**Ready-to-fly toy quadcopter with propeller guards**

**Who it is for**
- A consumer brand, for beginners and families who want a large, steady craft that forgives bumps.
- Flown in dry rooms and in calm air outdoors.

**Targets**
- Fits within 600 × 600 mm in plan and 150 mm in height.
- Flies at no more than 350 g, including an optional 12 g camera under its middle.
- Hovers for nine minutes on a charge, at about 30 W.
- Full throttle lifts at least 1.5 times the flying weight.
- An upright wall meets a guard before it meets a blade, from any side, and the contact is soft on furniture.
- No damage from a firm landing with 8 N on each foot.
- Survives a flat drop onto its feet from 0.7 m.
- The pilot can tell nose from tail by day and at dusk.

**Care at home**
- The battery is changed without tools.
- Propellers, feet and motors can be replaced with a small screwdriver.

**Must work with**
- Our battery pack: two-cell lithium polymer, 7.4 V, 850 mAh, 46 g, 56 × 30 × 15 mm (thickness varies from 14.5 to 15.6 mm), with a JST RCY power plug and a balance plug.
- Our 2.4 GHz transmitter. It and the charger are sold separately.

**Volume, cost and maker**
- 60,000 a year.
- A cheap product: cost matters at every step.
- Made under contract by a toy moulding shop. Its injection presses take pieces up to 250 mm across. Assembly is by hand, with simple jigs.

---

**Nine minutes on the given pack**

The pack holds 7.4 × 0.85 = 6.3 Wh, so the hover decides the rotors. I aim for 272 g, but the pieces add up to about 318 g, and I size on that: 0.318 × 9.81 / 4 = 0.78 N per rotor.

The cheapest drive is a small propeller straight on the motor. At 100 mm diameter the ideal power for 0.78 N is 0.78^1.5 / √(2 × 1.2 × 0.00785) = 5.0 W; at 200 mm it is 2.5 W. If the large rotors draw 32 W after losses, the small ones draw about 64 W and empty the pack in six minutes. I take 200 mm.

A large propeller wants torque. At full throttle it needs about 25 mN m at 4,000 rpm for 1.4 N of lift. A cheap brushed can motor, 10 × 12 × 25 mm, gives its power near 27,000 rpm, so one spur stage of 11 and 75 teeth (6.8 to 1) brings the motor's share down to 25 / 6.8 = 3.7 mN m, before gear losses. The pinion is bought brass and the wheel moulded acetal. Diagonal rotors turn alike and neighbours oppose, so the propellers come in two hands. They are moulded in polypropylene, which bends before it breaks.

Each steel shaft runs in two sintered bronze bushes whose middles are 20.5 mm apart. Lift pulls the gear's brass hub up against the lower bush through a steel shim. The hub slides on the shaft and is locked by a screw over a 0.3 mm feeler, so tolerances don't add up in the end play.

**A soft hull on a stiff cross**

Guards and body could be one hard shell, but a single ring here is 273 mm across, already too large for the presses, and hard plastic marks furniture. Bead foam, steam moulded in one piece, solves both. At 30 g/l the hull's 2.5 litres weigh about 76 g. Its rings have a 235 mm bore, which leaves 17.5 mm beyond the blade tips (about 7 mm at the hump), and are 19 mm wide for most of their length. With the rotors 255 mm apart, neighbouring rings merge into one bar, and the plan comes to 528 mm.

I could also let the foam carry the motors. It is far too soft to keep four rotor axes true, and every bump would go through the drives. So the hull is only a bumper: it touches no pod, and sits on four mounts at 45 mm radius on a separate airframe.

That airframe is a centre frame, four arms and four pods. Feet under the rotors give a 255 mm stance, where legs on the 75 mm frame would let the craft tip, and they make the arms the landing spring. I estimate 0.85 N/mm at each foot, still to be tested. The sprung middle weighs about 184 g with the camera. From 0.7 m each arm stores 0.184 × 9.81 × 700 / 4 = 316 N mm, which gives √(2 × 0.85 × 316) = 23 N. I size for 24 N. The middle then sinks 28 mm of the 45 mm under the battery tray.

At the frame's mouth the moment is 24 × 142 = 3,410 N mm. A solid ABS arm at 40 MPa would have to be 8 mm square and weigh 9 g. A pultruded carbon tube, 4 mm square with a 3 mm bore, weighs 1.46 g and sees 3,410 / 7.29 = 468 MPa, under half of what such tube takes in bending. Its weakness is splitting. So nothing is drilled through it, the crush ribs in its sockets bear beside its corners, and it lies 23.8 mm deep in the frame. A 14 mm seat would raise the side forces there by 70 percent. A screw beside each tube pinches its slit socket.

Frame, pods and feet take the landing, and are moulded in glass-filled nylon. Tray, sleeves, clamps, mounts and motor covers are ABS. At 60,000 craft, and four times that for most small pieces, moulds with slides pay for themselves. In return I keep walls near 1.2 mm and draft most faces; the crush ribs stay straight to grip. The canopy over the hump is formed PVC sheet, glued on.

**Pack, board and wires**

The pack slides in from the tail under the belly. A moulded tongue in the tray's floor snaps up behind it and serves as the thumb tab. The bay is 16 mm high, for packs up to 15.6 mm. There is no switch: joining the power plugs turns the craft on.

The board floats on four silicone grommets, because its motion sensor dislikes the motors' 350 to 455 Hz. I estimate that it swings at 190 Hz. The rotors' slower shake is left to the sensor's filter. A quarter-wave aerial for 2.4 GHz is 31 mm of wire.

Motor leads run inside the arms. A plug won't pass a 3 mm bore but crimped contacts will, one behind the other, so the housings are clicked on at the frame. The controller holds each motor to 2.6 A and stops all four if one is blocked.

**Putting it together, and apart**

Each pod is built up with bushes, motor, arm, cover, sleeve, rotor, gear and foot, then its arm is pressed into the frame. Board, tray and clamps follow. The mounts are snapped on the sleeves and the hull is glued down on them, so the airframe is its own jig.

A propeller comes off with one screw, which the driver reaches straight once the hull is unsnapped, and a foot by pinching its two snaps. For a motor, the hull is unsnapped, one screw frees the cover, the contacts are unlatched from the plug, and the board is lifted to lay in the new leads. That last step is fiddly.

**Against the brief**

- Size: met, 528 × 528 × 128 mm with the canopy.
- Mass: met by sum, about 330 g with the camera, though above my own aim. The thicker frame, new power plug and moved lamps called for below are not yet in the model, and must share the 20 g left under 350 g. To be weighed.
- Nine minutes at about 30 W: 4.3 A × 7.4 V = 32 W, and 4.3 A × 0.15 h = 0.65 Ah of 0.85. Met on paper; the camera adds about 6 percent. To be flown.
- Lift: 4 × 1.4 / (0.330 × 9.81) = 1.7 times the weight. Met on paper, to be tested.
- Guards: met for upright walls, which stop 36 mm outside the tips. At full lift 0.7 N, some 70 mm out, bends each blade up, while its spin pulls it flat with about 1,040 N mm per radian: 49 / 1,040 × 100 = 4.7 mm at the tip. With the end play the tips then pass at 100.3 + 0.3 + 4.7 = 105.3 mm. Rings 96 mm high would leave them 9 mm in the open, where a shelf edge could reach them and a child's fingers could be cut, so the rings' tops stand at 108 mm. The 14 g of foam that this takes costs 2 W in the hover. The arms also lift the rotors, by up to 1.4 / 0.85 = 1.6 mm, and tilt them, which may use up the 2.7 mm left. The blades' rise is to be tested, and the rings raised if the tips show. A finger that comes over the rings from above, or under them from below, can still be cut. That stays open: will the buyer want a mesh over and under the rotors, which is neither drawn nor weighed?
- Firm landing, 8 N: the tube sees 156 MPa and the nylon pieces a third of their drop stress, 180 / 3 = 60 MPa, where damp nylon bears about 100. Met on paper, to be tested.
- Drop from 0.7 m: not met on paper with a damp frame, and to be tested. I estimate up to 180 MPa at the ends of the frame's slits, about what the nylon bears dry and more than it bears once damp, so this drop may crack the frame, and a harder crash may split an arm. Before release the frame must be thickened at the slits' ends until damp nylon bears the drop, with the higher landing force of a stiffer frame, while the screws can still pinch the sockets on the tubes. A camera that hangs more than 17 mm below the tray would strike the ground, so I must ask the buyer for its height.
- Nose and tail: not met by day from every side. Red propellers in front and black behind are clear from above and from well below, but the rings hide them from an eye that is level with the craft or up to 9° below it, as (101 - 64) / 222 = 0.17. At 5 m that is a craft between the pilot's eye height and 0.8 m above it. Before release the two front feet, which hang in the open under the rings, must be moulded in red too, and how well they show is to be tested. Two lamps shine down from the frame, but the tray's tongue lies under the tail lamp and shades it from straight below, and the frame's rim hides both from ahead and behind until the eye is some 31° below. So dusk isn't met either: the lamps must move out, say to the pods, and how well they show there is to be tested.
- Battery without tools: to be tested. I expect about 10 N to push a 15 mm pack in, and 10 × 2.6 / 2 = 13 N for one of 15.6 mm.
- Home repair: met for propellers and feet; possible for motors, with patience, if the spare comes with its pinion pressed on.
- Transmitter: not shown. The craft's radio needs its protocol from the buyer, and is then to be tested for range.
- Cost: not costed.
- Maker: the largest injected piece is the 200 mm propeller, within the presses' 250 mm. Can the shop steam mould the 528 mm hull and form the canopy, or must it buy them in?

Other weak spots: the pack's power plug is rated 3 A, yet carries 4.3 A in a hover and 10.4 A in a full-throttle burst. It can overheat beside the lithium cells, so before release pack and craft need a power plug rated for both currents: will the buyer change it on the pack, and on the charger if that uses it? The foot's snap may let go at as little as 1.6 N, and needs a pull test. The undrafted crush ribs may scuff when the frame's slides draw, so the first shots need a close look.

design.py (build123d, millimetres) builds the pieces and their assembly, and ends with product, the parts list, where each made piece names the folder of its shop programs. Its other words: bodies: what moves as one, the first standing still; joins: how the copies of a body hold; joints: a tree, each at 0 in the pose drawn; couples: gears, screws, belts and cables; cables: drawn only; order: each copy with the way it comes from, and how far; show: about six seconds of the product at work; yearly: how many are made in a year; spec: the ratings, loads, sizes and flows of such a product; drives: what moves each axis; tools: tool points with their payload; balances: it walks, flies, swims or balances. Part 1 of 2:

FILE: design.py
"""Toy quadcopter in a foam hull with four guard rings. The nose points to -y; heights are from the floor."""
import functools
import math

from build123d import *


# ---- Layout
ROTOR_R = 180                                   # centre to each rotor shaft
ROTOR_XY = ROTOR_R * math.cos(math.radians(45))
ARM_ANGLES = (-45, -135, 135, 45)               # front left, front right, rear right, rear left
LUG_SIDES = (1, -1, 1, -1)                      # each arm's frame screw lies toward the craft's side
BLADE_ANGLES = (219, 128, 42, 315)
ARM_Z = 66
WALL, DRAFT, ROOT = 1.2, 1, 0.4                 # of the mouldings: wall, draft and inside radius

# ---- Hull
RING_BORE_R, RING_W = 117.5, 19
RING_BOTTOM, HULL_PARTING, RING_TOP, RING_EDGE, RING_FULL = 64, 89, 108, 4.5, 0.7      # the tops stand above the blades' path at full lift
FOAM_DRAFT, BEAD_DENSITY = 1.5, 30              # g/l
BELLY_Z, BELLY_EDGE, ARCH_Z = 62.6, 3, 82.5     # the pack slides out under the belly
# Each ring narrows where it runs into the hump: angle about its rotor from the neighbour's side, width
RING_TAPER = ((-30, RING_W), (-20, 18.7), (-10, 17.6), (0, 15.2), (10, 12.8), (21, 11.8), (32, 12), (44, 12.5), (50, 12.5))
RING_LEAVES = 62                                # angle from the spine's side at which a ring starts to rise
# The rings rise and merge into the spine: point on the bore's side, point on the far side, bottom, top, fullness
NOSE_FORK = (((55, -220), (43.2, -235), 64.8, 108, 0.7), ((40.5, -206.4), (25.4, -220), 68, 108.2, 0.7),
             ((29.5, -191), (7, -201.5), 73.5, 108.6, 0.65), ((21.6, -173), (-11, -179), 79, 109.4, 0.6),
             ((17.8, -154), (-17, -155.5), 82, 110.5, 0.45))
TAIL_FORK = (((55, 220), (43.2, 235), 64.1, 108, 0.7), ((40.8, 206.4), (25.4, 220), 65, 108, 0.7),
             ((30.6, 192), (7, 202), 67, 108, 0.75), ((24, 176), (-12, 181), 69.8, 107.8, 0.9),
             ((20.6, 158), (-19.5, 159), 73, 107.2, 1))
# The hump: y, half width, top, fullness
HUMP = ((-136, 17.2, 111.6, 0.3), (-118, 18.2, 115.6, 0.15), (-100, 21.5, 119, 0), (-84, 27.5, 121.5, -0.1),
        (-66, 37.5, 123.8, -0.15), (-46, 47.5, 125.6, -0.15), (-23, 53.6, 126.7, -0.08), (0, 55.5, 127, 0),
        (23, 53.8, 126.2, 0), (46, 48.2, 123.8, 0), (66, 38.5, 120.4, 0.08), (84, 29, 117, 0.25),
        (100, 23.6, 114, 0.5), (120, 20.6, 110.2, 0.8), (140, 19.8, 106.2, 0.95))
BELLY_HALF = 83
BELLY_END = ((83, BELLY_Z), (86, 64.2), (88.5, 70.5), (91, 77.5), (94.5, 81.4), (100, ARCH_Z))    # |y|, bottom
NOSE_ARCH, TAIL_ARCH = (ARCH_Z,) * 4, (ARCH_Z, ARCH_Z, 80.5, 77)     # the spine's underside, in even steps from the belly to the fork
BRIDGE_W, BRIDGE_BOTTOM, BRIDGE_TOP, BRIDGE_INSET = 14, 64.6, 93, 0.25
FRONT_BRIDGE_R, SIDE_BRIDGE_R = 480, 135
WEB_BOTTOM, WEB_TOP = 77.5, 83.5                  # floors of the three-cornered pockets
FRONT_WEB = ((0, -190), (14, -192), (34, -218), (66, -246), (0, -244))
OUTER_WEB = ((168, 0), (168, 10), (200, 26), (228, 50), (223, 0))
INNER_WEB = ((44, 0), (44, 33), (72, 16), (100, 6.5), (116, 4), (116, 0))
POCKET_TIPS, POCKET_TIP_R, SADDLE_R, SADDLE_INSET = (89, 186.5), 5, 124.3, 0.5      # between the side pockets' round tips, two rings run as one bar
MARK_X, MARK_D, MARK_DEPTH = 69, 18, 0.6        # the mould's date insert
VENT_D, VENT_DEPTH, VENT_ANGLES = 3.5, 0.3, range(-114, 55, 12)     # the steam vents leave their marks under the rings and round the belly
BELLY_VENTS = ((8, 79), (21, 77.5), (30.5, 66.5), (37.5, 55.5), (48.3, 30), (50.2, 18), (51, 6))
TAIL_WEB = ((0, 180), (12, 180), (19, 196), (29, 212), (16, 212))
TAIL_NOTCH_Y, TAIL_WEB_BOTTOM = 207, 70.5
GROOVE = ((110, 5.5, 107), (150, 8, 98.6), (185, 11.5, 92.8), (214, 16.5, 90.2))    # y, half width, floor
CAVITY_SIDE, CAVITY_SHOULDER, CAVITY_END, CAVITY_CORNER = 48, (40.5, 45), (19.5, 76), 7
CAVITY_ROOF = ((88, 0.975, 0.985), (97, 0.91, 0.955), (105, 0.72, 0.86), (110, 0.42, 0.68))   # z, scale in x and y
PILLAR_FROM, PILLAR_W = 39, 25

# ---- Canopy
CANOPY_T, CANOPY_GLUE = 0.45, 0.1
CANOPY_NOSE, CANOPY_TAIL = -118, 125
CANOPY_EDGE = ((-125, 99.5), (-95, 103), (-55, 109.5), (-5, 110), (40, 109), (70, 99.5), (105, 91.3), (130, 90))    # y, z
CANOPY_NOTCH_Y, CANOPY_NOTCH_W = 107, 14

# ---- Arms, and what clamps the hull on them
ARM, ARM_WALL, ARM_FROM, ARM_TO, ARM_PLAY = 4, 0.5, 14, 148, 0.12
RIB_D, RIB_GRIP = 0.9, 0.05                     # straight crush ribs grip arms and motors in their drafted seats
ARM_RIB_D, ARM_RIB_V, SIDE_RIB_GRIP = 0.5, 1.4, 0.03        # those on the arms, two to a face
ARM_BOTTOM, ARM_TOP = ARM_Z - ARM / 2, ARM_Z + ARM / 2
SCREW_D, SCREW_PILOT, SCREW_CLEAR, SCREW_BOSS = 1.4, 1.1, 1.6, 3.4
CLAMP_R, CLAMP_PITCH, POD_SCREW_R = 45, 8.5, 149
CLAMP_SCREWS = (-CLAMP_PITCH / 2, CLAMP_PITCH / 2)
CLAMP_L, CLAMP_W, CLAMP_Z, CLAMP_GAP, CLAMP_PAD = 13, 7, 59.4, 0.2, (3.8, 1)       # the pads that press the arm
SLEEVE_W, SLEEVE_BAR, SLEEVE_TOP, WING_W, WING_Z, WING_T = 6.8, 4.5, 70, 18, 62.8, 1.1
PRONG_W, PRONG_T, PRONG_V, PRONG_BARB, PRONG_HEAD, PRONG_PLAY, SLOT_L = 4.6, 0.95, 5.1, 0.55, 1.6, 0.1, 7       # PRONG_V: to its outer face
MOUNT_L, MOUNT_W, SPIGOT_D, SPIGOT_H, SPIGOT_FLOAT = 12, 17, 6, 6, 0.8      # each mount's spigot is glued into a wider hole in the foam
PILLAR_Z = SLEEVE_TOP + WALL

# ---- Centre frame, battery tray and board
FRAME_R, FRAME_WINDOW_R, FRAME_WINDOW_X, FRAME_WINDOW_Y, FRAME_HUB_D = 37.5, 33, -28, 23, 10
CROTCH_R = 3                                    # where the sockets meet at the hub
SOCKET = ARM + 2 * WALL
FRAME_BOTTOM, FRAME_TOP = ARM_Z - SOCKET / 2, ARM_Z + SOCKET / 2
WIRE_WAY = ARM - 2 * ARM_WALL
POST_R, POST_D, POST_BORE, POST_H = 28.6, 6, 3.8, 7            # sockets for the accessories
FRAME_MOUTH, FRAME_BOSS_TOP, SIDE_BOSS_X, SIDE_BOSS_D = FRAME_R + 0.3, 71.4, -32.5, 4
FRAME_SCREW_R, FRAME_SCREW_V, LUG_FROM, LUG_V = 33.5, 3.8, 31, 5.6      # a screw beside each arm pinches its socket
SLIT_FROM, SLIT_Z, SLIT_W = 30, 64.2, 1         # the slit that it draws shut
JAW_Z = FRAME_BOTTOM - 1                        # the socket's floor is thicker under that screw
RAIL_X, RAIL_FROM = 7.2, 10                     # two rails roof the pack's way in
COMB_Y, COMB, COMB_LEAD_Z, COMB_TOP, COMB_SLOT = 27.5, (9, 1.8), 80, 82, 1.5        # a comb on the deck grips the supply leads
FIX_X, FIX_Y, FIX_D, STUD_D = 18.8, 11.3, 3.8, 2.8      # four bosses carry the tray below and, on a stud each, the board above
BOARD_X, BOARD_Y, BOARD_T, BOARD_CORNER, BOARD_HOLE, BOARD_Z = 54, 44, 1.2, 2, 4.4, 72.4
BOARD_TOP = BOARD_Z + BOARD_T
DAMPER_D, DAMPER_LIP, DAMPER_WALL, DAMPER_SQUEEZE = 6, 0.8, 0.5, 0.3
STUD_TOP = BOARD_TOP + BOARD_Z - FRAME_TOP
PACK_W, PACK_L, PACK_T = 30, 56, 15             # 2S 850 mAh pack
BAY_W, BAY_L, BAY_H = 31, 56.4, 16              # takes packs 14.5 to 15.6 thick
TRAY_T, TRAY_RIB, TRAY_MOUTH, TRAY_EAR, TRAY_EAR_W, TRAY_RIM_X = 1.1, 0.7, 30, 1.6, 4.2, 17.7
PACK_Z = FRAME_BOTTOM - BAY_H
TRAY_RIBS_Y, TRAY_WINDOW, TRAY_PAD = (-27, -14.6, 0, 14.6, 27), (10.6, 21), (14, 28.4)
NOTCH_X, NOTCH_Y, NOTCH_H, TRAY_BEVEL = 8.4, (1.6, 10.6), 7, (1.2, 0.5)     # bevel: length and depth, on each edge that the pack's nose meets
TONGUE_W, TONGUE_T, TONGUE_ROOT, TONGUE_SLIT = 18, 1.5, 17, 1.2      # the sprung tongue that keeps the pack in
CATCH_H, CATCH_R, CATCH_BACK, CATCH_LEAD = 3.5, 1.9, 50, 24     # its hump: height before rounding, crest's radius, and the slopes out and in

# ---- Drive: gears, motor, shaft and bushes, in the pod's frame (x outward along the arm, from the rotor shaft)
MODULE, GEAR_TEETH, PINION_TEETH, SHIFT, BACKLASH = 0.4, 75, 11, 0.35, 0.05
MOTOR_X = -MODULE * (GEAR_TEETH + PINION_TEETH) / 2 - 0.05      # the teeth mesh with the centres 0.1 off either way
GEAR_Z, GEAR_FACE, GEAR_WEB, GEAR_RIM_R, GEAR_BOSS_D, GEAR_BOSS_H = 52, 3, 1.3, 13.1, 7.8, 4.8
GEAR_HOLES, GEAR_HOLE_D, GEAR_HOLE_R = 6, 6.2, 8.5
PINION_Z, PINION_FACE = 51.5, 4.5
MOTOR_D, MOTOR_FLATS, MOTOR_L, MOTOR_Z = 12, 10, 25, 60.5       # N50 can
MOTOR_SHAFT_D, MOTOR_BOSS_D, MOTOR_BOSS_H, MOTOR_TAG_V, MOTOR_TAG_H = 1.5, 4, 0.7, 3.2, 1.8
MOTOR_TOP = MOTOR_Z + MOTOR_L
PINION_PRESS, GEAR_PRESS, PLUG_GRIP = 0.02, 0.08, 0.04          # interferences
SHAFT_D, SHAFT_PLAY, SHAFT_CHAMFER, SHAFT_Z, SHAFT_TOP, PIN_Z = 3, 0.04, 0.3, 46.3, 97, 89.5
FLAT_Y, FLAT_Z, NOTCH_L = 1.15, 86.5, 3.6       # the shaft's flats, for the propeller above and the hub's screw below
HUB_COLLAR_D, HUB_COLLAR_H, HUB_D, HUB_H, HUB_SCREW_Z, HUB_SCREW_L = 6.8, 4.5, 5, 5.1, 49.2, 3      # the knurled seat that drives the gear
SHAFT_FLATS = ((HUB_SCREW_Z - NOTCH_L / 2, HUB_SCREW_Z + NOTCH_L / 2), (FLAT_Z, SHAFT_TOP))
BUSH_D, BUSH_L, BUSH_PROUD, SHIM_T, END_PLAY = 6, 4, 0.2, 0.1, 0.3        # sintered bush 3 x 6 x 4 and shim DIN 988
LOWER_BUSH_Z, PROP_Z = GEAR_Z + HUB_H + SHIM_T + END_PLAY, 82

# ---- Pod, motor cover and foot
GUARD_R, GUARD_LOBE_R, GUARD_BOTTOM, GUARD_TOP, SPOKE_W, SPOKE_Z = 18, 5.5, 51, 60, 1.6, 58
TOWER_D, TOWER_BORE, COLLAR_D, COLLAR_H, TOWER_WEB = 6.4, 3.8, 8.6, 4.8, 1.3
TOWER_BOTTOM, TOWER_TOP = LOWER_BUSH_Z + BUSH_PROUD, PROP_Z - BUSH_PROUD
HOLDER_BOTTOM, HOLDER_TOP, PINION_HOLE = 59, 76, 6
HOLDER_PLAY, RIB_X, RIB_TOP = 0.12, 2.2, 71.5
HOLDER_VENT_X, HOLDER_VENT_V, HOLDER_VENT_TOP = 4.3, (1.3, 4), 70.5       # the can shows through a window on each side of the web
POD_SOCKET_END, POD_BOSS_Z, POD_PILOT_TOP, POD_SLOT_X = -45, 57.6, 62.4, ARM_TO - ROTOR_R
TENON_X, TENON_V, TENON_L, TENON_T, TENON_ROOT, TENON_PLAY = -5, 18.8, 6.4, 2.2, 3, 0.06        # the foot's tenons and their mortises
FINGER_T, BARB, BARB_PLAY, BARB_H = 0.85, 0.45, 0.15, 1.4       # each tenon ends in a snap finger
COVER_EDGE, COVER_SEAM, COVER_WINDOW_X, COVER_LIP = 0.8, -23, -18, 85.8
# x, half width, bottom, top
COVER = ((-52, 3.2, 62.6, 69.4), (-42.5, 5.2, 56.9, 74.4), (-34, 5.7, 56.6, 75.4), (-26.8, 6.1, 56.5, 88.8), (-13, 6.3, 56.35, 89))
COVER_ROOM = ((-52, 2.15, 63.85, 68.15), (-42.2, 4.2, 57.95, 73.35), (-33.4, 4.7, 57.6, 74.4), (-26.2, 5.1, 57.5, 87.8), (-12, 5.3, 57.35, 88))
COVER_SCREW_Z = 56.55
# The foot's leg: z, inboard edge, outboard edge, distance from the middle
LEG = ((1, -4, 2, 11.8), (10, -7.3, -1.5, 11.8), (20, -9.8, -3.8, 12.5), (30, -10.8, -4.2, 14.3), (41, -10.4, -3, 16.8), (GUARD_BOTTOM, -9.2, -0.8, TENON_V))
LEG_T, SOLE_T, SOLE_TIP, SOLE_W = 2.4, 2.6, 13.8, 4.6

# ---- Propeller
PROP_HUB_D, PROP_HUB_TOP, PIN_D, PIN_CLEAR, PIN_SEAT = 7, 101.9, 1.6, 1.8, 3.1
# Blade: radius, leading edge y and z, trailing edge y and z, thickness, camber
BLADE = ((0, 9, 99.4, -9, 99.4, 2.2, 1), (6, 9, 100.8, -10, 96.2, 2, 1.3), (17, 9, 101, -18, 90.7, 1.5, 1.7),
         (96.5, 7.3, 100, -7.5, 96.3, 1.05, 0.7), (99, 6.5, 99.9, -6.6, 96.6, 1.05, 0.6), (100, 4.8, 99.7, -4.9, 97.3, 1.05, 0.3))
BLADE_EDGE, PROP_SEAT = 0.85, (FLAT_Z, 93)            # the bore is straight over its seat, and drafted beyond

# ---- Plugs and lamps
XH_SOCKET, XH_PITCH, XH_PLUG, XH_FLOOR = (7.4, 5.75, 7), 2.5, (5.7, 4.1, 7.5), 2         # JST XH, two poles
MOTOR_SOCKET_X, MOTOR_SOCKET_Y = 20, 18         # on the board's top
LAMP_SOCKET, LAMP_PITCH, LAMP_PLUG, LAMP_SOCKET_AT = (5.5, 3.2, 4.2), 1.25, (4.2, 2.2, 4), (24, -9)     # Molex PicoBlade, three poles
RCY_PLUG, RCY_SOCKET, RCY_FLOOR, RCY_AT = (2.6, 5.2, 13), (4, 6.8, 15), 8, (-2, 59, 76)      # JST RCY
BALANCE_PLUG, BALANCE_AT, SUPPLY_PAD, AERIAL_PAD = (8.2, 4.1, 7.5), (-8, 46, 63), (2.4, 18.8), (0, -19.5)
AERIAL_D, AERIAL_L, AERIAL_RISE = 0.8, 33, 13   # 31 long round its bend
ACCESSORY_SOCKETS = ((4, -0.8), (2, 7))         # poles and y, in line with the lamps' socket
LAMP_Y, LAMP_D = 33, 3                          # a lamp shines down through each end of the deck
MOTOR_LEAD, SUPPLY_LEAD, THIN_LEAD = 1, 1.6, 0.6        # AWG 24, 20 and 30


def tan(degrees):
    return math.tan(math.radians(degrees))


def polar(r, degrees):
    return r * math.cos(math.radians(degrees)), r * math.sin(math.radians(degrees))


def face_of(points, plane=Plane.XY):
    """A polygon on a plane."""
    return Face(Wire.make_polygon([plane.from_local_coords(tuple(p)) for p in points]))


def both_sides(half):
    """A half outline from the axis y = 0 round to it again, and its mirror image."""
    return [*half, *((x, -y) for x, y in half[-2:0:-1])]


def foam_section(near, far, bottom, top, full, edge=RING_EDGE):
    """An upright section between two points of the plan: a crown above the parting; drafted sides and round edges below it."""
    near, far, parting = Vector(*near), Vector(*far), HULL_PARTING
    w, across, h = (near - far).length / 2, (near - far).normalized(), top - parting
    at = lambda s, z: (near + far) / 2 + across * s + Vector(0, 0, z)
    shoulder, crest = (0.8 + 0.3 * full) * h, (0.4 + 0.5 * full) * w
    crown = [(w, parting), (w - shoulder * tan(FOAM_DRAFT), parting + shoulder), (crest, parting + 1.6 * h - shoulder / 2)]
    edge = min(edge, 0.76 * w, parting - bottom - 1)
    foot, bulge = w - (parting - bottom - edge) * tan(FOAM_DRAFT), edge * (1 - math.sqrt(0.5))
    side = lambda k: [Edge.make_line(at(k * w, parting), at(k * foot, bottom + edge)),
                      Edge.make_three_point_arc(at(k * foot, bottom + edge), at(k * (foot - bulge), bottom + bulge), at(k * (foot - edge), bottom))]
    return Wire([Edge.make_bezier(*(at(s, z) for s, z in crown), *(at(-s, z) for s, z in crown[::-1])), *side(-1),
                 Edge.make_line(at(edge - foot, bottom), at(foot - edge, bottom)), *side(1)[::-1]])


def hump_at(y):
    """Half width, top and fullness of the hump at y, on a smooth curve through the table."""
    k = max(i for i, row in enumerate(HUMP[:-1]) if row[0] <= y or i == 0)
    a, b = HUMP[k], HUMP[k + 1]
    before, after = HUMP[max(k - 1, 0)], HUMP[min(k + 2, len(HUMP) - 1)]
    step = b[0] - a[0]
    t = (y - a[0]) / step
    return [(1 + 2 * t) * (1 - t) ** 2 * a[i] + t * t * (3 - 2 * t) * b[i]
            + step * t * (1 - t) * ((1 - t) * (b[i] - before[i]) / (b[0] - before[0]) - t * (after[i] - a[i]) / (after[0] - a[0])) for i in (1, 2, 3)]


def hump_section(y, bottom, edge, grown=0):
    w, top, full = hump_at(y)
    return foam_section((w + grown, y), (-w - grown, y), bottom, top + grown, full, edge)


def ring_section(angle, width=RING_W, end=-1):
    """Section of the left front (end = -1) or rear ring at an angle about its rotor, as seen on the front ring."""
    near, far = ((ROTOR_XY + x, end * (ROTOR_XY - y)) for x, y in (polar(RING_BORE_R, angle), polar(RING_BORE_R + width, angle)))
    return foam_section(near, far, RING_BOTTOM, RING_TOP, RING_FULL)


def bridge(radius, heading):
    """The hollow-curved bar that joins two rings on the outside."""
    reach = radius + RING_BORE_R + RING_W - BRIDGE_INSET
    half = math.degrees(math.asin(ROTOR_XY / reach))
    centre = Vector(*polar(ROTOR_XY + reach * math.cos(math.radians(half)), heading))
    ends = [centre + Vector(*polar(r, heading + 180 - half)) for r in (radius, radius + BRIDGE_W)]
    bar = foam_section(*(tuple(p) for p in ends), BRIDGE_BOTTOM, BRIDGE_TOP, 0.2)
    return Solid.revolve(Face(bar), 2 * half, Axis(centre, (0, 0, 1)))


def cavity_outline(z, kx=1, ky=1):
    at = lambda x, y: Vector(x * kx, y * ky, z)
    (sx, sy), (ex, ey) = CAVITY_SHOULDER, CAVITY_END
    edges = []
    for k in (1, -1):
        edges += [Edge.make_three_point_arc(at(k * sx, -k * sy), at(k * CAVITY_SIDE, 0), at(k * sx, k * sy)), Edge.make_line(at(k * sx, k * sy), at(k * ex, k * ey)),
                  Edge.make_line(at(k * ex, k * ey), at(-k * ex, k * ey)), Edge.make_line(at(-k * ex, k * ey), at(-k * sx, k * sy))]
    outline = Face(Wire(edges))
    return outline.fillet_2d(CAVITY_CORNER * kx, [v for v in outline.vertices() if abs(v.Y) > sy * ky + 1]).outer_wire()


def make_cavity():
    """The room in the hull's belly, with the pillars left standing and the slots for the arms."""
    with BuildPart() as room:
        add(Solid.make_loft([cavity_outline(BELLY_Z - 2), cavity_outline(*CAVITY_ROOF[0])], ruled=True))
        add(Solid.make_loft([cavity_outline(*row) for row in CAVITY_ROOF]))
        with BuildSketch(Plane.XY.offset(PILLAR_Z)):
            with PolarLocations(PILLAR_FROM + 20, 4, ARM_ANGLES[0]):
                RectangleRounded(40, PILLAR_W, 3)
        extrude(amount=45, taper=-FOAM_DRAFT, mode=Mode.SUBTRACT)
        with BuildSketch(Plane.XY.offset(ARM_TOP + 0.2)):
            with PolarLocations(PILLAR_FROM + 26, 4, ARM_ANGLES[0]):
                Rectangle(24, ARM + 0.4)
        extrude(amount=-8, taper=-2 * FOAM_DRAFT)
        with BuildSketch(Plane.XY.offset(PILLAR_Z - 1)):
            with PolarLocations(CLAMP_R, 4, ARM_ANGLES[0]):
                Circle(SPIGOT_D / 2 + SPIGOT_FLOAT)
        extrude(amount=SPIGOT_H + 2, taper=FOAM_DRAFT)
    return room.part


def make_saddle():
    """Fills the crease where a front and a rear ring meet, and rounds the tip of the pocket at each end."""
    bottom, top = RING_BOTTOM + SADDLE_INSET, RING_TOP - SADDLE_INSET
    with BuildPart() as saddle:
        with BuildSketch(Plane.XY.offset(bottom)):
            with Locations((sum(POCKET_TIPS) / 2, 0)):
                Rectangle(POCKET_TIPS[1] - POCKET_TIPS[0], 2 * RING_W)
            with Locations((ROTOR_XY, ROTOR_XY), (ROTOR_XY, -ROTOR_XY)):
                Circle(SADDLE_R, mode=Mode.SUBTRACT)
        extrude(amount=top - bottom)
        for x in POCKET_TIPS:
            with BuildSketch(Plane.XZ):
                with BuildLine():
                    low, high = (x + POCKET_TIP_R + abs(z - HULL_PARTING) * tan(FOAM_DRAFT) for z in (bottom, top))
                    Polyline((low + RING_EDGE, bottom), (x, bottom), (x, top), (high + RING_EDGE, top))
                    RadiusArc((high + RING_EDGE, top), (high, top - RING_EDGE), -RING_EDGE - 0.2)
                    Polyline((high, top - RING_EDGE), (x + POCKET_TIP_R, HULL_PARTING), (low, bottom + RING_EDGE))
                    RadiusArc((low, bottom + RING_EDGE), (low + RING_EDGE, bottom), -RING_EDGE - 0.2)
                make_face()
            revolve(axis=Axis((x, 0, 0), (0, 0, 1)), mode=Mode.SUBTRACT)
    return saddle.part


def vent_places():
    """Where the mould's steam vents lie on the hull's underside."""
    on_ring = [(ROTOR_XY + x, ROTOR_XY - y, RING_BOTTOM) for x, y in (polar(RING_BORE_R + RING_W / 2, angle) for angle in VENT_ANGLES)]
    return [(sx * x, sy * y, z) for sx, sy in CORNERS for x, y, z in (*on_ring, *((x, y, BELLY_Z) for x, y in BELLY_VENTS))]


@functools.cache
def make_hull():
    start, leaves = 90 + RING_TAPER[0][0], 180 + RING_LEAVES
    with BuildPart() as rings:
        add(Solid.make_loft([ring_section(90 + angle, width) for angle, width in RING_TAPER]))
        add(Solid.revolve(Face(ring_section(leaves)), start + 360 - leaves, Axis((ROTOR_XY, -ROTOR_XY, 0), (0, 0, 1))))
        split(bisect_by=Plane.XZ, keep=Keep.TOP)
        mirror(about=Plane.XZ)
        for end, fork, y, arch in ((-1, NOSE_FORK, HUMP[0][0], NOSE_ARCH), (1, TAIL_FORK, HUMP[-1][0], TAIL_ARCH)):
            add(Solid.make_loft([ring_section(leaves, end=end), *(foam_section(*row) for row in fork), hump_section(y, arch[-1], RING_EDGE)]))
        split(bisect_by=Plane.YZ, keep=Keep.TOP)
        add([bridge(SIDE_BRIDGE_R, 0), make_saddle()])
        for web in (OUTER_WEB, INNER_WEB):
            extrude(face_of(both_sides(web), Plane.XY.offset(WEB_BOTTOM)), WEB_TOP - WEB_BOTTOM, dir=(0, 0, 1))
        with Locations((MARK_X, 0, WEB_BOTTOM)):
            Cylinder(MARK_D / 2, 2 * MARK_DEPTH, mode=Mode.SUBTRACT)
        mirror(about=Plane.YZ)
    with BuildPart() as hull:
        # The hump, with the belly under its middle
        add(Solid.make_loft([hump_section(BELLY_HALF * k / 6, BELLY_Z, BELLY_EDGE) for k in range(-6, 7)]))
        for end, last, arch in ((-1, HUMP[0][0], NOSE_ARCH), (1, HUMP[-1][0], TAIL_ARCH)):
            add(Solid.make_loft([hump_section(end * y, z, BELLY_EDGE + (RING_EDGE - BELLY_EDGE) * (z - BELLY_Z) / (ARCH_Z - BELLY_Z)) for y, z in BELLY_END]))
            first = end * BELLY_END[-1][0]
            add(Solid.make_loft([hump_section(first + (last - first) * k / 3, z, RING_EDGE) for k, z in enumerate(arch)]))
        add(rings.part)
        # Front bridge and the floor of its pocket
        add(bridge(FRONT_BRIDGE_R, -90))
        extrude(face_of([*FRONT_WEB, *((-x, y) for x, y in FRONT_WEB[-2:0:-1])], Plane.XY.offset(WEB_BOTTOM)), WEB_TOP - WEB_BOTTOM, dir=(0, 0, 1))
        # The tail: a web out to the notch, and the groove between the two rails
        with BuildSketch(Plane.XY.offset(HULL_PARTING + 5)):
            with BuildLine():
                Polyline(*TAIL_WEB[:0:-1], *((-x, y) for x, y in TAIL_WEB[1:]))
                ThreePointArc(TAIL_WEB[-1], (0, TAIL_NOTCH_Y), (-TAIL_WEB[-1][0], TAIL_WEB[-1][1]))
            make_face()
        extrude(amount=HULL_PARTING + 5 - TAIL_WEB_BOTTOM, dir=(0, 0, -1), taper=FOAM_DRAFT)
        add(Solid.make_loft([Wire.make_polygon([(-w, y, z), (w, y, z), (w + 6, y, z + 20), (-w - 6, y, z + 20)]) for y, w, z in GROOVE]), mode=Mode.SUBTRACT)
        add(make_cavity(), mode=Mode.SUBTRACT)
        with Locations(*vent_places()):
            Cylinder(VENT_D / 2, 2 * VENT_DEPTH, mode=Mode.SUBTRACT)
    return hull.part


def canopy_form(grown, first=CANOPY_NOSE - 6, last=CANOPY_TAIL + 7):
    """The hump's surface, so much larger all round."""
    return Solid.make_loft([hump_section(first + (last - first) * k / 22, ARCH_Z - 4 - grown, BELLY_EDGE, grown) for k in range(23)])


@functools.cache
def make_canopy():
    with BuildPart() as canopy:
        add(canopy_form(CANOPY_GLUE + CANOPY_T))
        with BuildSketch(Plane.YZ):
            with BuildLine():
                Spline(*CANOPY_EDGE)
                Polyline(CANOPY_EDGE[-1], (CANOPY_EDGE[-1][0], 140), (CANOPY_EDGE[0][0], 140), CANOPY_EDGE[0])
            make_face()
            with Locations(((CANOPY_NOSE + CANOPY_TAIL) / 2, 110)):
                Rectangle(CANOPY_TAIL - CANOPY_NOSE, 70, mode=Mode.INTERSECT)
        extrude(amount=70, both=True, mode=Mode.INTERSECT)
        add(canopy_form(CANOPY_GLUE), mode=Mode.SUBTRACT)
        with BuildSketch(Plane.XY.offset(HULL_PARTING)):
            with Locations((0, CANOPY_NOTCH_Y + 20)):
                SlotOverall(40, CANOPY_NOTCH_W, rotation=90)
        extrude(amount=40, mode=Mode.SUBTRACT)
    return canopy.part


def slab(x0, x1, y0, y1, z0, z1):
    return Solid.make_box(x1 - x0, y1 - y0, z1 - z0, Plane((x0, y0, z0)))


def pin(d, z0, z1, at=(0, 0), draft=0):
    """An upright pin, d across at z0, that narrows toward z1."""
    base, h = Plane((*at, z0), z_dir=(0, 0, math.copysign(1, z1 - z0))), abs(z1 - z0)
    return Solid.make_cone(d / 2, d / 2 - h * tan(draft), h, base) if draft else Solid.make_cylinder(d / 2, h, base)


def flatted(d, flats, z=0, x=0):
    """A circle with two flats that face y."""
    with BuildSketch(Plane.XY) as outline:
        Circle(d / 2)
        Rectangle(d + 1, flats, mode=Mode.INTERSECT)
    return Pos(x, 0, z) * outline.sketch.face()


def socket_outline(x, half=SOCKET / 2):
    """Outside of the pod's arm socket, drafted both ways from the arm's middle."""
    lean = half * tan(DRAFT)
    return face_of([(half, ARM_Z), (half - lean, ARM_Z + half), (lean - half, ARM_Z + half), (-half, ARM_Z), (lean - half, ARM_Z - half), (half - lean, ARM_Z - half)], Plane.YZ.offset(x))


def square_way(*rows):
    """A square opening along the arm, through rows of x and half width."""
    return Solid.make_loft([face_of([(-h, ARM_Z - h), (h, ARM_Z - h), (h, ARM_Z + h), (-h, ARM_Z + h)], Plane.YZ.offset(x)).outer_wire() for x, h in rows], ruled=True)


def arm_seat(end, mouth):
    """The room for an arm that is pressed home on the floor at x = end: drafted, with a lead-in at its mouth.
    Its eight crush ribs bear beside the tube's corners, since a wall that is pressed in its middle splits along the fibres."""
    way, half = math.copysign(1, mouth - end), (ARM + ARM_PLAY) / 2
    rib, side_rib = ((ARM + ARM_RIB_D) / 2 - grip for grip in (RIB_GRIP, SIDE_RIB_GRIP))
    wide = half + abs(mouth - end) * tan(0.55)
    ribs = [Solid.make_cylinder(ARM_RIB_D / 2, abs(mouth - end), Plane((end, y, ARM_Z + z), z_dir=(way, 0, 0)))
            for s in (1, -1) for v in (ARM_RIB_V, -ARM_RIB_V) for y, z in ((s * side_rib, v), (v, s * rib))]
    return square_way((end, half), (mouth, wide)).cut(*ribs).fuse(square_way((mouth - way * 1.2, ARM / 2 - 0.1), (mouth, wide + 0.15)))


def pinch_slit(side):
    """Runs out through the socket's side and down through the rim, so that the socket's floor can be drawn up on the arm. Its inner end is round."""
    def section(x):
        g, near = (x - SLIT_FROM) * tan(0.55), LUG_V - 0.3
        corners = [(0, SLIT_Z - g), (near - g, SLIT_Z - g), (near - g, JAW_Z - 0.5 - g), (near + SLIT_W + g, JAW_Z - 0.5 - g),
                   (near + SLIT_W + g, SLIT_Z + SLIT_W + g), (0, SLIT_Z + SLIT_W + g)]
        return face_of([(side * v, z) for v, z in corners], Plane.YZ.offset(x)).outer_wire()

    end = Solid.make_cylinder(SLIT_W / 2, LUG_V, Plane((SLIT_FROM, 0, SLIT_Z + SLIT_W / 2), z_dir=(0, side, 0)))
    return Solid.make_loft([section(SLIT_FROM), section(FRAME_MOUTH)], ruled=True).fuse(end)


def at_arms(*shapes):
    return [shape.rotate(Axis.Z, angle) for angle in ARM_ANGLES for shape in shapes]


def wire_channels():
    """The open channels that lead from the arms' ends to the frame's middle."""
    with BuildPart() as channels:
        with BuildSketch(Plane.XY.offset(ARM_BOTTOM + ARM_WALL)):
            start = FRAME_HUB_D / 2 + 0.5
            with PolarLocations((start + ARM_FROM) / 2, 4, ARM_ANGLES[0]):
                Rectangle(ARM_FROM - start, WIRE_WAY)
        extrude(amount=SOCKET, taper=-DRAFT)
    return channels.part


def make_frame():
    half, lean = SOCKET / 2, SOCKET * tan(DRAFT)
    socket = face_of([(half, FRAME_TOP), (-half, FRAME_TOP), (lean - half, FRAME_BOTTOM), (half - lean, FRAME_BOTTOM)], Plane.YZ.offset(FRAME_HUB_D / 4))
    fixes = [(x, y) for x in (-FIX_X, FIX_X) for y in (-FIX_Y, FIX_Y)]
    with BuildPart() as frame:
        # Rim and deck, with the window under the board
        with BuildSketch(Plane.XY.offset(FRAME_TOP)):
            Circle(FRAME_R)
        extrude(amount=-SOCKET, taper=DRAFT)
        chamfer(frame.edges().sort_by(Axis.Z)[0], 0.5)
        add(pin(2 * (FRAME_R - WALL), FRAME_BOTTOM, FRAME_TOP - WALL, draft=DRAFT), mode=Mode.SUBTRACT)
        fillet(frame.edges().filter_by(GeomType.CIRCLE).group_by(Axis.Z)[1], ROOT)
        with BuildSketch(Plane.XY.offset(FRAME_TOP - WALL)):
            Circle(FRAME_WINDOW_R)
            with Locations((FRAME_WINDOW_X + FRAME_R, 0)):
                Rectangle(2 * FRAME_R, 2 * FRAME_WINDOW_Y, mode=Mode.INTERSECT)
        extrude(amount=WALL, taper=2 * DRAFT, mode=Mode.SUBTRACT)
        with BuildSketch(Plane.XY.offset(FRAME_TOP)):
            with Locations((FRAME_WINDOW_X - WALL / 2 + 0.1, 0)):
                Rectangle(WALL, 2 * FRAME_WINDOW_Y)
        extrude(amount=-3.6, taper=DRAFT)
        add(pin(SIDE_BOSS_D, FRAME_TOP - WALL, FRAME_TOP - WALL - 2.8, (SIDE_BOSS_X, 0), DRAFT))
        add(pin(1.6, FRAME_BOTTOM, FRAME_TOP, (SIDE_BOSS_X, 0), DRAFT), mode=Mode.SUBTRACT)
        add([pin(LAMP_D + 0.05, ARM_Z, FRAME_TOP, (0, y)) for y in (-LAMP_Y, LAMP_Y)], mode=Mode.SUBTRACT)
        with BuildSketch(Plane.XY.offset(FRAME_TOP)):
            with Locations((0, COMB_Y)):
                Rectangle(*COMB)
        extrude(amount=COMB_TOP - FRAME_TOP, taper=0.6)
        with BuildSketch(Plane.XY.offset(COMB_LEAD_Z - SUPPLY_LEAD / 2)):
            with Locations((SUPPLY_PAD[0], COMB_Y), (-SUPPLY_PAD[0], COMB_Y)):
                Rectangle(COMB_SLOT, 2 * COMB[1])
        extrude(amount=3, mode=Mode.SUBTRACT)
        # The cross of arm sockets and wire channels, with a lug beside each mouth
        add(at_arms(Solid.extrude(socket, (FRAME_MOUTH - FRAME_HUB_D / 4, 0, 0)), pin(POST_D, FRAME_BOTTOM, FRAME_BOTTOM - POST_H, (POST_R, 0), DRAFT)))
        with BuildSketch(Plane.XY.offset(FRAME_TOP)) as hub:
            for angle in ARM_ANGLES[:2]:
                Rectangle(2 * FRAME_HUB_D, SOCKET, rotation=angle)
            fillet(hub.vertices().sort_by_distance((0, 0, 0))[:4], CROTCH_R)
        extrude(amount=-SOCKET, taper=DRAFT)
        add(pin(FRAME_HUB_D, FRAME_TOP, FRAME_BOSS_TOP, draft=DRAFT))
        with BuildSketch(Plane.XY.offset(FRAME_TOP)):
            for angle, side in zip(ARM_ANGLES, LUG_SIDES):
                with Locations(Rot(0, 0, angle) * Pos(LUG_FROM, side * (LUG_V - half) / 2)):
                    Rectangle(FRAME_R - 0.7 - LUG_FROM, LUG_V + half, align=(Align.MIN, Align.CENTER))
        extrude(amount=JAW_Z - FRAME_TOP, taper=DRAFT)
        # The rails reach from the cross to the rim, flush with both
        with BuildSketch(Plane.XY.offset(FRAME_TOP)):
            with GridLocations(2 * RAIL_X, 0, 2, 1), Locations((0, RAIL_FROM)):
                Rectangle(WALL, FRAME_R - WALL - RAIL_FROM, align=(Align.CENTER, Align.MIN))
        extrude(amount=-SOCKET, taper=DRAFT)
        # Bosses for tray and board, each tied to its channel
        for x, y in fixes:
            add([pin(FIX_D, FRAME_TOP, FRAME_BOTTOM, (x, y), DRAFT), pin(STUD_D + 0.1, FRAME_TOP, STUD_TOP, (x, y), 0.55)])
            with BuildSketch(Plane.XY.offset(FRAME_TOP)):
                with Locations((x - math.copysign(1.4, x), y + math.copysign(1.4, y))):
                    Rectangle(4, FIX_D - 0.4, rotation=-45 * math.copysign(1, x * y))
            extrude(amount=-SOCKET, taper=DRAFT)
            add([pin(SCREW_PILOT + 0.05, z0, z1, (x, y), 0.55) for z0, z1 in ((FRAME_BOTTOM, FRAME_TOP - WALL), (STUD_TOP, FRAME_TOP + WALL))], mode=Mode.SUBTRACT)
        add([*wire_channels().solids(), pin(FRAME_HUB_D - 3, FRAME_BOTTOM, FRAME_BOSS_TOP - 1.5, draft=DRAFT)], mode=Mode.SUBTRACT)
        add(at_arms(arm_seat(ARM_FROM, FRAME_MOUTH), pin(POST_BORE, FRAME_BOTTOM - POST_H, FRAME_BOTTOM, (POST_R, 0), DRAFT)), mode=Mode.SUBTRACT)
        for angle, side in zip(ARM_ANGLES, LUG_SIDES):
            at = FRAME_SCREW_R, side * FRAME_SCREW_V
            add([pinch_slit(side), pin(SCREW_CLEAR, JAW_Z, SLIT_Z, at), pin(SCREW_PILOT + 0.05, FRAME_TOP, SLIT_Z + SLIT_W, at, 0.55)], rotation=(0, 0, angle), mode=Mode.SUBTRACT)
    return frame.part


def tray_box(grown, y0, y1, top=FRAME_BOTTOM):
    """The battery's bay from y0 to y1, so much larger at its floor and sides, wider toward the top."""
    x, floor = BAY_W / 2 + grown, PACK_Z - grown
    lean = (top - floor) * tan(DRAFT / 2 + 0.1)
    with BuildPart() as box:
        with BuildSketch(Plane.XY.offset(floor)):
            with Locations((0, (y0 + y1) / 2)):
                Rectangle(2 * x, y1 - y0)
        with BuildSketch(Plane.XY.offset(top)):
            with Locations((0, (y0 + y1) / 2)):
                Rectangle(2 * (x + lean), y1 - y0 + 2 * lean)
        loft(ruled=True)
        fillet(box.edges().filter_by(Axis.Y).group_by(Axis.Z)[0], 0.8 + grown)
    return box.part


def tongue_line(under):
    """Corners of the tongue's top, or so much under it: root, the hump's foot, its crest, and the tip."""
    crest = BAY_L / 2 + CATCH_H / tan(CATCH_BACK)
    half_turn, half_peak = math.radians(CATCH_BACK + CATCH_LEAD) / 2, CATCH_BACK - CATCH_LEAD
    dy, dz = polar(under / math.cos(half_turn), half_peak / 2 - 90)
    tip_y, tip_z = polar(under, -90 - CATCH_LEAD)
    return [(TONGUE_ROOT, PACK_Z - under), (BAY_L / 2 + under * tan(CATCH_BACK / 2), PACK_Z - under), (crest + dy, PACK_Z + CATCH_H + dz),
            (crest + (CATCH_H + 0.3) / tan(CATCH_LEAD) + tip_y, PACK_Z - 0.3 + tip_z)]


def make_tongue():
    """A spring of 3 N/mm. A pack 15 thick presses it down 2 as it passes."""
    with BuildPart() as tongue:
        with BuildSketch(Plane.YZ) as side:
            Polygon(*tongue_line(TONGUE_T), *tongue_line(0)[::-1], align=None)
            fillet(side.vertices().sort_by(Axis.Y)[-1], CATCH_R)
            fillet(side.vertices().sort_by_distance((*tongue_line(TONGUE_T)[2], 0))[0], CATCH_R - TONGUE_T)
        extrude(amount=TONGUE_W / 2, both=True)
    return tongue.part


def tray_notches():
    """Four windows round the tray's lower edges; in the walls, each has a bevel toward the pack's nose."""
    (run, depth), wall, outside = TRAY_BEVEL, BAY_W / 2, BAY_W / 2 + TRAY_T + TRAY_RIB + 1
    with BuildPart() as notches:
        with BuildSketch(Plane.XY.offset(PACK_Z - TRAY_T - TRAY_RIB)) as plan:
            for front, back in (NOTCH_Y, (-NOTCH_Y[1], -NOTCH_Y[0])):
                Polygon((NOTCH_X, front), (wall, front), (wall + depth, front + run), (outside, front + run), (outside, back), (NOTCH_X, back), align=None)
            fillet(plan.vertices().group_by(Axis.X)[0], 1.2)
            mirror(about=Plane.YZ)
        extrude(amount=TRAY_T + TRAY_RIB + NOTCH_H, taper=DRAFT / 2 + 0.1)
    return notches.part


def floor_bevels():
    """On the front edge of each window in the tray's floor."""
    (run, depth), wide = TRAY_BEVEL, BAY_W / 2 - 0.9
    edges = [(-TRAY_WINDOW[1] / 2, -TRAY_WINDOW[0] / 2, TRAY_WINDOW[0] / 2), *((y, *span) for y in (NOTCH_Y[0], -NOTCH_Y[1]) for span in ((NOTCH_X, wide), (-wide, -NOTCH_X)))]
    return [Solid.extrude(face_of([(y - run, PACK_Z), (y + 0.1, PACK_Z - depth), (y + 1.5, PACK_Z - depth), (y + 1.5, PACK_Z)], Plane.YZ.offset(x0)), (x1 - x0, 0, 0)) for y, x0, x1 in edges]


def make_tray():
    end, under = BAY_L / 2, PACK_Z - TRAY_T
    with BuildPart() as tray:
        add(tray_box(TRAY_T, -end - TRAY_T, TRAY_MOUTH))
        for y in TRAY_RIBS_Y:
            add(tray_box(TRAY_T + TRAY_RIB, y - TRAY_T / 2, y + TRAY_T / 2))
        with BuildSketch(Plane.XY.offset(under)):
            RectangleRounded(*TRAY_PAD, 2)
        extrude(amount=-TRAY_RIB)
        add(slab(-TONGUE_W / 2 - TONGUE_SLIT, TONGUE_W / 2 + TONGUE_SLIT, TRAY_RIBS_Y[3], TONGUE_ROOT, PACK_Z - TONGUE_T, PACK_Z))
        # An ear for each screw, on a rim that ties it to the ribs
        with BuildSketch(Plane.XY.offset(FRAME_BOTTOM - TRAY_EAR)) as ears:
            with GridLocations(0, 2 * FIX_Y, 1, 2):
                SlotCenterToCenter(2 * FIX_X, TRAY_EAR_W)
            Rectangle(2 * TRAY_RIM_X, 2 * TRAY_RIBS_Y[3] + TRAY_T)
            fillet([v for v in ears.vertices() if abs(abs(v.X) - TRAY_RIM_X) < 0.01 and abs(v.Y) < TRAY_RIBS_Y[3]], 1)
            with GridLocations(2 * FIX_X, 2 * FIX_Y, 2, 2):
                Circle(SCREW_CLEAR / 2, mode=Mode.SUBTRACT)
        extrude(amount=TRAY_EAR)
        add(tray_box(0, -end, end + 5), mode=Mode.SUBTRACT)
        # Five windows, and the tongue between its slits
        with BuildSketch(Plane.XY.offset(PACK_Z)):
            RectangleRounded(*TRAY_WINDOW, 1.5)
            with Locations((0, TONGUE_ROOT)):
                Rectangle(TONGUE_W + 2 * TONGUE_SLIT, TRAY_MOUTH, align=(Align.CENTER, Align.MIN))
        extrude(amount=-TRAY_T - TRAY_RIB, mode=Mode.SUBTRACT)
        add([*tray_notches().solids(), *floor_bevels()], mode=Mode.SUBTRACT)
        add(make_tongue())
    return tray.part


def make_damper():
    """A grommet in the board, about the board's middle. Only its thin ends touch the stud, and the screw tightens on the stud's top.
    In silicone of 30 Shore A the four give 15 N/mm: the board of 11 g swings at 190 Hz, under the motors' 350 to 455, and the sensor's 42 Hz filter takes out the rotors' shake."""
    neck, stud, lip, end = BOARD_HOLE / 2, STUD_D / 2, BOARD_T / 2 + DAMPER_LIP, (STUD_TOP - FRAME_TOP + DAMPER_SQUEEZE) / 2
    with BuildPart() as damper:
        with BuildSketch(Plane.XZ):
            Polygon(*both_sides([(neck, 0), (neck, BOARD_T / 2), (DAMPER_D / 2, BOARD_T / 2), (DAMPER_D / 2, lip - 0.3), (neck, lip), (stud + DAMPER_WALL, end),
                                 (stud, end), (neck - DAMPER_WALL, lip), (neck - DAMPER_WALL, 0)]), align=None)
        revolve(axis=Axis.Z)
    return damper.part


def make_board():
    with BuildPart() as board:
        with BuildSketch():
            RectangleRounded(BOARD_X, BOARD_Y, BOARD_CORNER)
            with GridLocations(2 * FIX_X, 2 * FIX_Y, 2, 2):
                Circle(BOARD_HOLE / 2, mode=Mode.SUBTRACT)
        extrude(amount=BOARD_T)
    return board.part


def sleeve_window():
    """The room under the sleeve's bar, through which the clamp reaches the arm."""
    with BuildPart() as window:
        with BuildSketch(Plane.XY.offset(ARM_TOP)):
            Rectangle(SLEEVE_BAR + 0.04, ARM + ARM_PLAY)
        extrude(amount=WING_Z - ARM_TOP, taper=-2 * DRAFT)
    return window.part


def make_sleeve():
    """Slid along the arm, which lies under its bar and over the floor at each end. The clamp's screws end in its bosses, 0.8 short of the arm."""
    floor, slot_w = WING_Z + WING_T, PRONG_V + PRONG_PLAY - SLEEVE_W / 2
    with BuildPart() as sleeve:
        with BuildSketch(Plane.XY.offset(WING_Z)):
            RectangleRounded(CLAMP_L, WING_W, 3)
            with GridLocations(0, SLEEVE_W + slot_w, 1, 2):
                Rectangle(SLOT_L, slot_w, mode=Mode.SUBTRACT)
        extrude(amount=WING_T)
        with BuildSketch(Plane.XY.offset(floor)):
            Rectangle(CLAMP_L, SLEEVE_W)
        extrude(amount=SLEEVE_TOP - floor, taper=DRAFT)
        # The channel is open above at both ends, where it flares for the arm
        start, half = SLEEVE_BAR / 2 + (ARM_TOP - floor) * tan(2 * DRAFT), (ARM + ARM_PLAY) / 2
        with BuildSketch(Plane.XY.offset(floor)):
            Polygon(*both_sides([(CLAMP_L / 2, 0), (CLAMP_L / 2, half + 0.3), (CLAMP_L / 2 - 0.8, half), (start, half), (start, 0)]), align=None)
            mirror(about=Plane.YZ)
        extrude(amount=SLEEVE_TOP - floor, dir=(0, 0, 1), taper=-2 * DRAFT, mode=Mode.SUBTRACT)
        add(sleeve_window(), mode=Mode.SUBTRACT)
        add([pin(SCREW_BOSS, WING_Z, CLAMP_Z + CLAMP_GAP, (x, 0), DRAFT) for x in CLAMP_SCREWS])
        add([pin(SCREW_PILOT + 0.05, CLAMP_Z, floor, (x, 0), 0.55) for x in CLAMP_SCREWS], mode=Mode.SUBTRACT)
    return sleeve.part


def make_clamp():
    """Cap under the sleeve. Its two pads bear under the tube's side walls, and press the arm on the sleeve's bar."""
    with BuildPart() as clamp:
        with BuildSketch(Plane.XY.offset(CLAMP_Z)):
            RectangleRounded(CLAMP_L, CLAMP_W, 2)
            with Locations(*((x, 0) for x in CLAMP_SCREWS)):
                Circle(SCREW_CLEAR / 2, mode=Mode.SUBTRACT)
        extrude(amount=-WALL)
        with BuildSketch(Plane.XY.offset(ARM_BOTTOM)):
            with GridLocations(0, ARM - CLAMP_PAD[1], 1, 2):
                Rectangle(*CLAMP_PAD)
        extrude(amount=CLAMP_Z - ARM_BOTTOM, taper=-DRAFT)
    return clamp.part


def barb_windows():
    """The mould reaches each barb through the mount's plate."""
    with BuildPart() as windows:
        with BuildSketch(Plane.XY.offset(WING_Z - PRONG_PLAY)):
            with GridLocations(0, 2 * PRONG_V + WALL, 1, 2):
                Rectangle(PRONG_W + 0.4, WALL)
        extrude(amount=PILLAR_Z - WING_Z + PRONG_PLAY, taper=-0.55)
    return windows.part

def make_mount():
    """Glued on a foam pillar. Its two prongs snap through the sleeve's slots, which leave them 1.2 each way along the arm; pinched, they let the hull go."""
    hook, back = WING_Z - PRONG_PLAY, PRONG_V - PRONG_T
    with BuildPart() as mount:
        with BuildSketch(Plane.XY.offset(SLEEVE_TOP)):
            RectangleRounded(MOUNT_L, MOUNT_W, 3)
        extrude(amount=WALL)
        add(pin(SPIGOT_D, PILLAR_Z, PILLAR_Z + SPIGOT_H, draft=DRAFT))
        fillet(mount.edges().filter_by(lambda e: e.is_closed).group_by(Axis.Z)[0], ROOT)
        add(pin(SPIGOT_D - 2.1, PILLAR_Z + SPIGOT_H, PILLAR_Z, draft=DRAFT), mode=Mode.SUBTRACT)
        for side in (1, -1):
            outline = [(back - 0.15, SLEEVE_TOP), (back, hook - PRONG_HEAD), (PRONG_V - 0.2, hook - PRONG_HEAD), (PRONG_V + PRONG_BARB, hook - 0.3), (PRONG_V + PRONG_BARB, hook), (PRONG_V, hook), (PRONG_V, SLEEVE_TOP)]
            ends = [[(end * (PRONG_W / 2 + (z - hook) * tan(0.55)), side * v, z) for v, z in outline] for end in (1, -1)]
            add(Solid.make_loft([Wire.make_polygon(end) for end in ends], ruled=True))
        add(barb_windows(), mode=Mode.SUBTRACT)
    return mount.part


def guard_outline(inset, z):
    """The teardrop round gear and pinion."""
    big, small = GUARD_R - inset, GUARD_LOBE_R - inset
    turn = math.degrees(math.acos((big - small) / MOTOR_X))
    on_big, on_small = (lambda a: Vector(*polar(big, a), z)), (lambda a: Vector(*polar(small, a), z) + Vector(MOTOR_X, 0))
    return Wire([Edge.make_three_point_arc(on_big(-turn), on_big(0), on_big(turn)), Edge.make_line(on_big(turn), on_small(turn)),
                 Edge.make_three_point_arc(on_small(turn), on_small(180), on_small(-turn)), Edge.make_line(on_small(-turn), on_big(-turn))])


def tenon(side):
    """A thick root, and a finger whose barb hooks outward over the guard; pressed inward, it lets the foot go."""
    hook, lean = GUARD_TOP + BARB_PLAY, (GUARD_TOP - GUARD_BOTTOM) * tan(0.6)
    inner, outer, root = TENON_V - TENON_T / 2, TENON_V + TENON_T / 2, GUARD_BOTTOM + TENON_ROOT
    back = outer - lean - FINGER_T

    def section(end):
        thin, x = 0.035 * end, lambda z: TENON_X + end * (TENON_L / 2 - (z - GUARD_BOTTOM) * tan(0.6))
        inside = [(back, hook + BARB_H), (back, root + 0.4), (inner + 0.3, root), (inner + 0.05, root - 0.4), (inner, GUARD_BOTTOM)]
        outside = [(outer, GUARD_BOTTOM), (outer - lean, hook), (outer - lean + BARB, hook), (outer - lean + BARB, hook + 0.3), (outer - lean - 0.2, hook + BARB_H)]
        return Wire.make_polygon([*((x(z), side * (v + thin), z) for v, z in inside), *((x(z), side * (v - thin), z) for v, z in outside)])

    return Solid.make_loft([section(-1), section(1)], ruled=True)


def holder_windows():
    with BuildPart() as windows:
        with BuildSketch(Plane.XY.offset(HOLDER_BOTTOM)):
            with GridLocations(0, sum(HOLDER_VENT_V), 1, 2), Locations((MOTOR_X + HOLDER_VENT_X, 0)):
                Rectangle(3.6, HOLDER_VENT_V[1] - HOLDER_VENT_V[0], align=(Align.MIN, Align.CENTER))
        extrude(amount=HOLDER_VENT_TOP - HOLDER_BOTTOM, taper=DRAFT)
    return windows.part


def make_pod():
    lean, screw_x = (GUARD_TOP - GUARD_BOTTOM) * tan(0.8), POD_SCREW_R - ROTOR_R
    holder_x = MOTOR_X - MOTOR_D / 2 - WALL
    with BuildPart() as pod:
        # Gear guard, with a boss for each leg of the foot
        add(Solid.make_loft([guard_outline(lean, GUARD_BOTTOM), guard_outline(0, GUARD_TOP)], ruled=True))
        with BuildSketch(Plane.XY.offset(GUARD_TOP)):
            with Locations((TENON_X, 0)):
                RectangleRounded(TENON_L + 2.6, 2 * TENON_V + TENON_T + 2.6, 1.2)
        extrude(amount=GUARD_BOTTOM - GUARD_TOP, taper=0.8)
        add(Solid.make_loft([guard_outline(WALL, GUARD_BOTTOM), guard_outline(WALL + lean, GUARD_TOP)], ruled=True), mode=Mode.SUBTRACT)
        with BuildSketch(Plane.XY.offset(GUARD_BOTTOM)):
            with Locations((TENON_X, TENON_V), (TENON_X, -TENON_V)):
                Rectangle(TENON_L + 2 * TENON_PLAY, TENON_T + 2 * TENON_PLAY + 0.07)
        extrude(amount=GUARD_TOP - GUARD_BOTTOM, taper=0.6, mode=Mode.SUBTRACT)
        # Three spokes and the shaft tower
        side = face_of([(3, SPOKE_Z), (GUARD_R - WALL + 0.3, SPOKE_Z), (GUARD_R - WALL + 0.3, GUARD_TOP), (9, GUARD_TOP), (3, GUARD_TOP + 1.8)], Plane.XZ.offset(-SPOKE_W))
        half, thin = SPOKE_W / 2, SPOKE_W / 2 - 0.1
        across = face_of([(-thin, SPOKE_Z), (thin, SPOKE_Z), (half, GUARD_TOP), (thin, GUARD_TOP + 2), (-thin, GUARD_TOP + 2), (-half, GUARD_TOP)], Plane.YZ)
        spoke = Solid.extrude(side, (0, -2 * SPOKE_W, 0)) & Solid.extrude(across, (GUARD_R, 0, 0))
        add([spoke.rotate(Axis.Z, angle) for angle in (-90, 0, 90)])
        add([pin(TOWER_D, TOWER_BOTTOM, TOWER_TOP), pin(COLLAR_D, TOWER_TOP - COLLAR_H, TOWER_TOP, draft=DRAFT),
             pin(COLLAR_D, GUARD_TOP, TOWER_BOTTOM, draft=DRAFT), pin(COLLAR_D, GUARD_TOP, TOWER_BOTTOM + COLLAR_H, draft=DRAFT)])
        # Motor holder, and the web that ties it to the tower
        holder = flatted(MOTOR_D + 2 * WALL + 0.2, MOTOR_FLATS + 2 * WALL + 0.2, GUARD_TOP, MOTOR_X)
        extrude(holder, HOLDER_TOP - GUARD_TOP, dir=(0, 0, 1), taper=0.7)
        extrude(holder, GUARD_TOP - HOLDER_BOTTOM, dir=(0, 0, -1), taper=2 * DRAFT)
        half, top = TOWER_WEB / 2, TOWER_WEB / 2 - 0.17
        add(Solid.extrude(face_of([(-top, HOLDER_BOTTOM + 0.2), (top, HOLDER_BOTTOM + 0.2), (half, GUARD_TOP), (top, HOLDER_TOP - 0.5), (-top, HOLDER_TOP - 0.5), (-half, GUARD_TOP)], Plane.YZ), (MOTOR_X, 0, 0)))
        # Arm socket, with the blind boss for the cover's screw
        add(Solid.extrude(socket_outline(POD_SOCKET_END), (MOTOR_X - POD_SOCKET_END, 0, 0)))
        add(pin(SCREW_BOSS + 0.2, FRAME_BOTTOM, POD_BOSS_Z, (screw_x, 0), DRAFT))
        extrude(flatted(MOTOR_D + HOLDER_PLAY, MOTOR_FLATS + HOLDER_PLAY, MOTOR_Z, MOTOR_X), HOLDER_TOP - MOTOR_Z, dir=(0, 0, 1), taper=-0.6, mode=Mode.SUBTRACT)
        with BuildSketch(Plane.XY.offset(MOTOR_Z)):
            with Locations((MOTOR_X, 0)):
                Rectangle(MOTOR_D + HOLDER_PLAY + 0.08, 2 * RIB_D)
        extrude(amount=HOLDER_TOP - MOTOR_Z, taper=-0.6, mode=Mode.SUBTRACT)
        on_ends, on_flats = ((size + RIB_D) / 2 - RIB_GRIP for size in (MOTOR_D, MOTOR_FLATS))
        for at in ((MOTOR_X + s * x, s * y) for s in (1, -1) for x, y in ((on_ends, 0), (RIB_X, on_flats), (-RIB_X, on_flats))):
            add([pin(RIB_D, MOTOR_Z, RIB_TOP, at), pin(RIB_D, RIB_TOP, RIB_TOP + 1.5, at, 14)])
        add([pin(PINION_HOLE, HOLDER_BOTTOM, MOTOR_Z, (MOTOR_X, 0), DRAFT), arm_seat(POD_SLOT_X, POD_SOCKET_END),
             pin(SCREW_PILOT + 0.07, POD_BOSS_Z, POD_PILOT_TOP, (screw_x, 0), 0.55), *holder_windows().solids()], mode=Mode.SUBTRACT)
        # An open trough, as wide as the arm's bore and longer than a crimp contact, leads into the arm
        with BuildSketch(Plane.XY.offset(ARM_BOTTOM + ARM_WALL)):
            with Locations((POD_SLOT_X, 0)):
                Rectangle(holder_x - 0.2 - POD_SLOT_X, WIRE_WAY, align=(Align.MIN, Align.CENTER))
        extrude(amount=FRAME_TOP - ARM_BOTTOM - ARM_WALL, taper=-DRAFT, mode=Mode.SUBTRACT)
        # Seats for the bushes, each with a lead-in
        seat, bore, low, high = BUSH_D / 2, TOWER_BORE / 2, LOWER_BUSH_Z + BUSH_L, PROP_Z - BUSH_L
        with BuildSketch(Plane.XZ):
            mouth, tight = seat, seat - 0.04
            Polygon((0, TOWER_BOTTOM), (seat + 0.3, TOWER_BOTTOM), (mouth, TOWER_BOTTOM + 0.3), (tight, low), (bore, low), (bore + 0.16, high), (tight, high),
                    (mouth, TOWER_TOP - 0.3), (seat + 0.3, TOWER_TOP), (0, TOWER_TOP), align=None)
        revolve(axis=Axis.Z, mode=Mode.SUBTRACT)
    return pod.part


def cover_body(rows, edge):
    """The cover's faceted outside, or the room in it."""
    sections = []
    for x, half, bottom, top in rows:
        corners = [(half - edge, bottom), (half, bottom + edge), (half, top - edge), (half - edge, top)]
        sections.append(face_of([*corners, *((-y, z) for y, z in corners[::-1])], Plane.YZ.offset(x)).outer_wire())
    return Solid.make_loft(sections, ruled=True)


def cover_cuts():
    """What the cover leaves open: the pod's side with the motor's window, and the slot for its screw."""
    end = COVER[-1][0]
    window = face_of([(COVER_SEAM, 50), (0, 50), (0, COVER_LIP + 1), (end, COVER_LIP + 1), (COVER_WINDOW_X, COVER_LIP), (COVER_WINDOW_X, HOLDER_TOP + 0.5), (COVER_SEAM, HOLDER_TOP + 0.3)], Plane.XZ.offset(-10))
    screw_x, half = POD_SCREW_R - ROTOR_R, SCREW_CLEAR / 2
    slot = Solid.extrude(face_of([(screw_x, -half), (COVER_SEAM, -half - 0.1), (COVER_SEAM, half + 0.1), (screw_x, half)], Plane.XY.offset(55)), (0, 0, 3.5))
    return Solid.extrude(window, (0, -20, 0)), slot.fuse(pin(SCREW_CLEAR, 55, 58.5, (screw_x, 0)))


def make_cover():
    end, roof = COVER[-1][0], COVER[-2]
    with BuildPart() as cover:
        add(cover_body(COVER, COVER_EDGE))
        add(cover_body(COVER_ROOM, COVER_EDGE / 4), mode=Mode.SUBTRACT)
        # A rib under the roof holds the motor down
        rib = lambda x, half, low: face_of([(-half, low), (half, low), (half, roof[3] - 0.5), (-half, roof[3] - 0.5)], Plane.YZ.offset(x)).outer_wire()
        seated = MOTOR_TOP + MOTOR_BOSS_H + 0.02
        add(Solid.make_loft([rib(roof[0] + 0.1, 0.6, seated - 0.07), rib(end, 0.45, seated + 0.08)], ruled=True))
        add(cover_cuts(), mode=Mode.SUBTRACT)
    return cover.part


def leg_section(side, z, x0, x1, v):
    thick, thin = LEG_T / 2, LEG_T / 2 - 0.15
    return face_of([(x0, side * v - thick), (x1, side * v - thin), (x1, side * v + thin), (x0, side * v + thick)], Plane.XY.offset(z)).outer_wire()
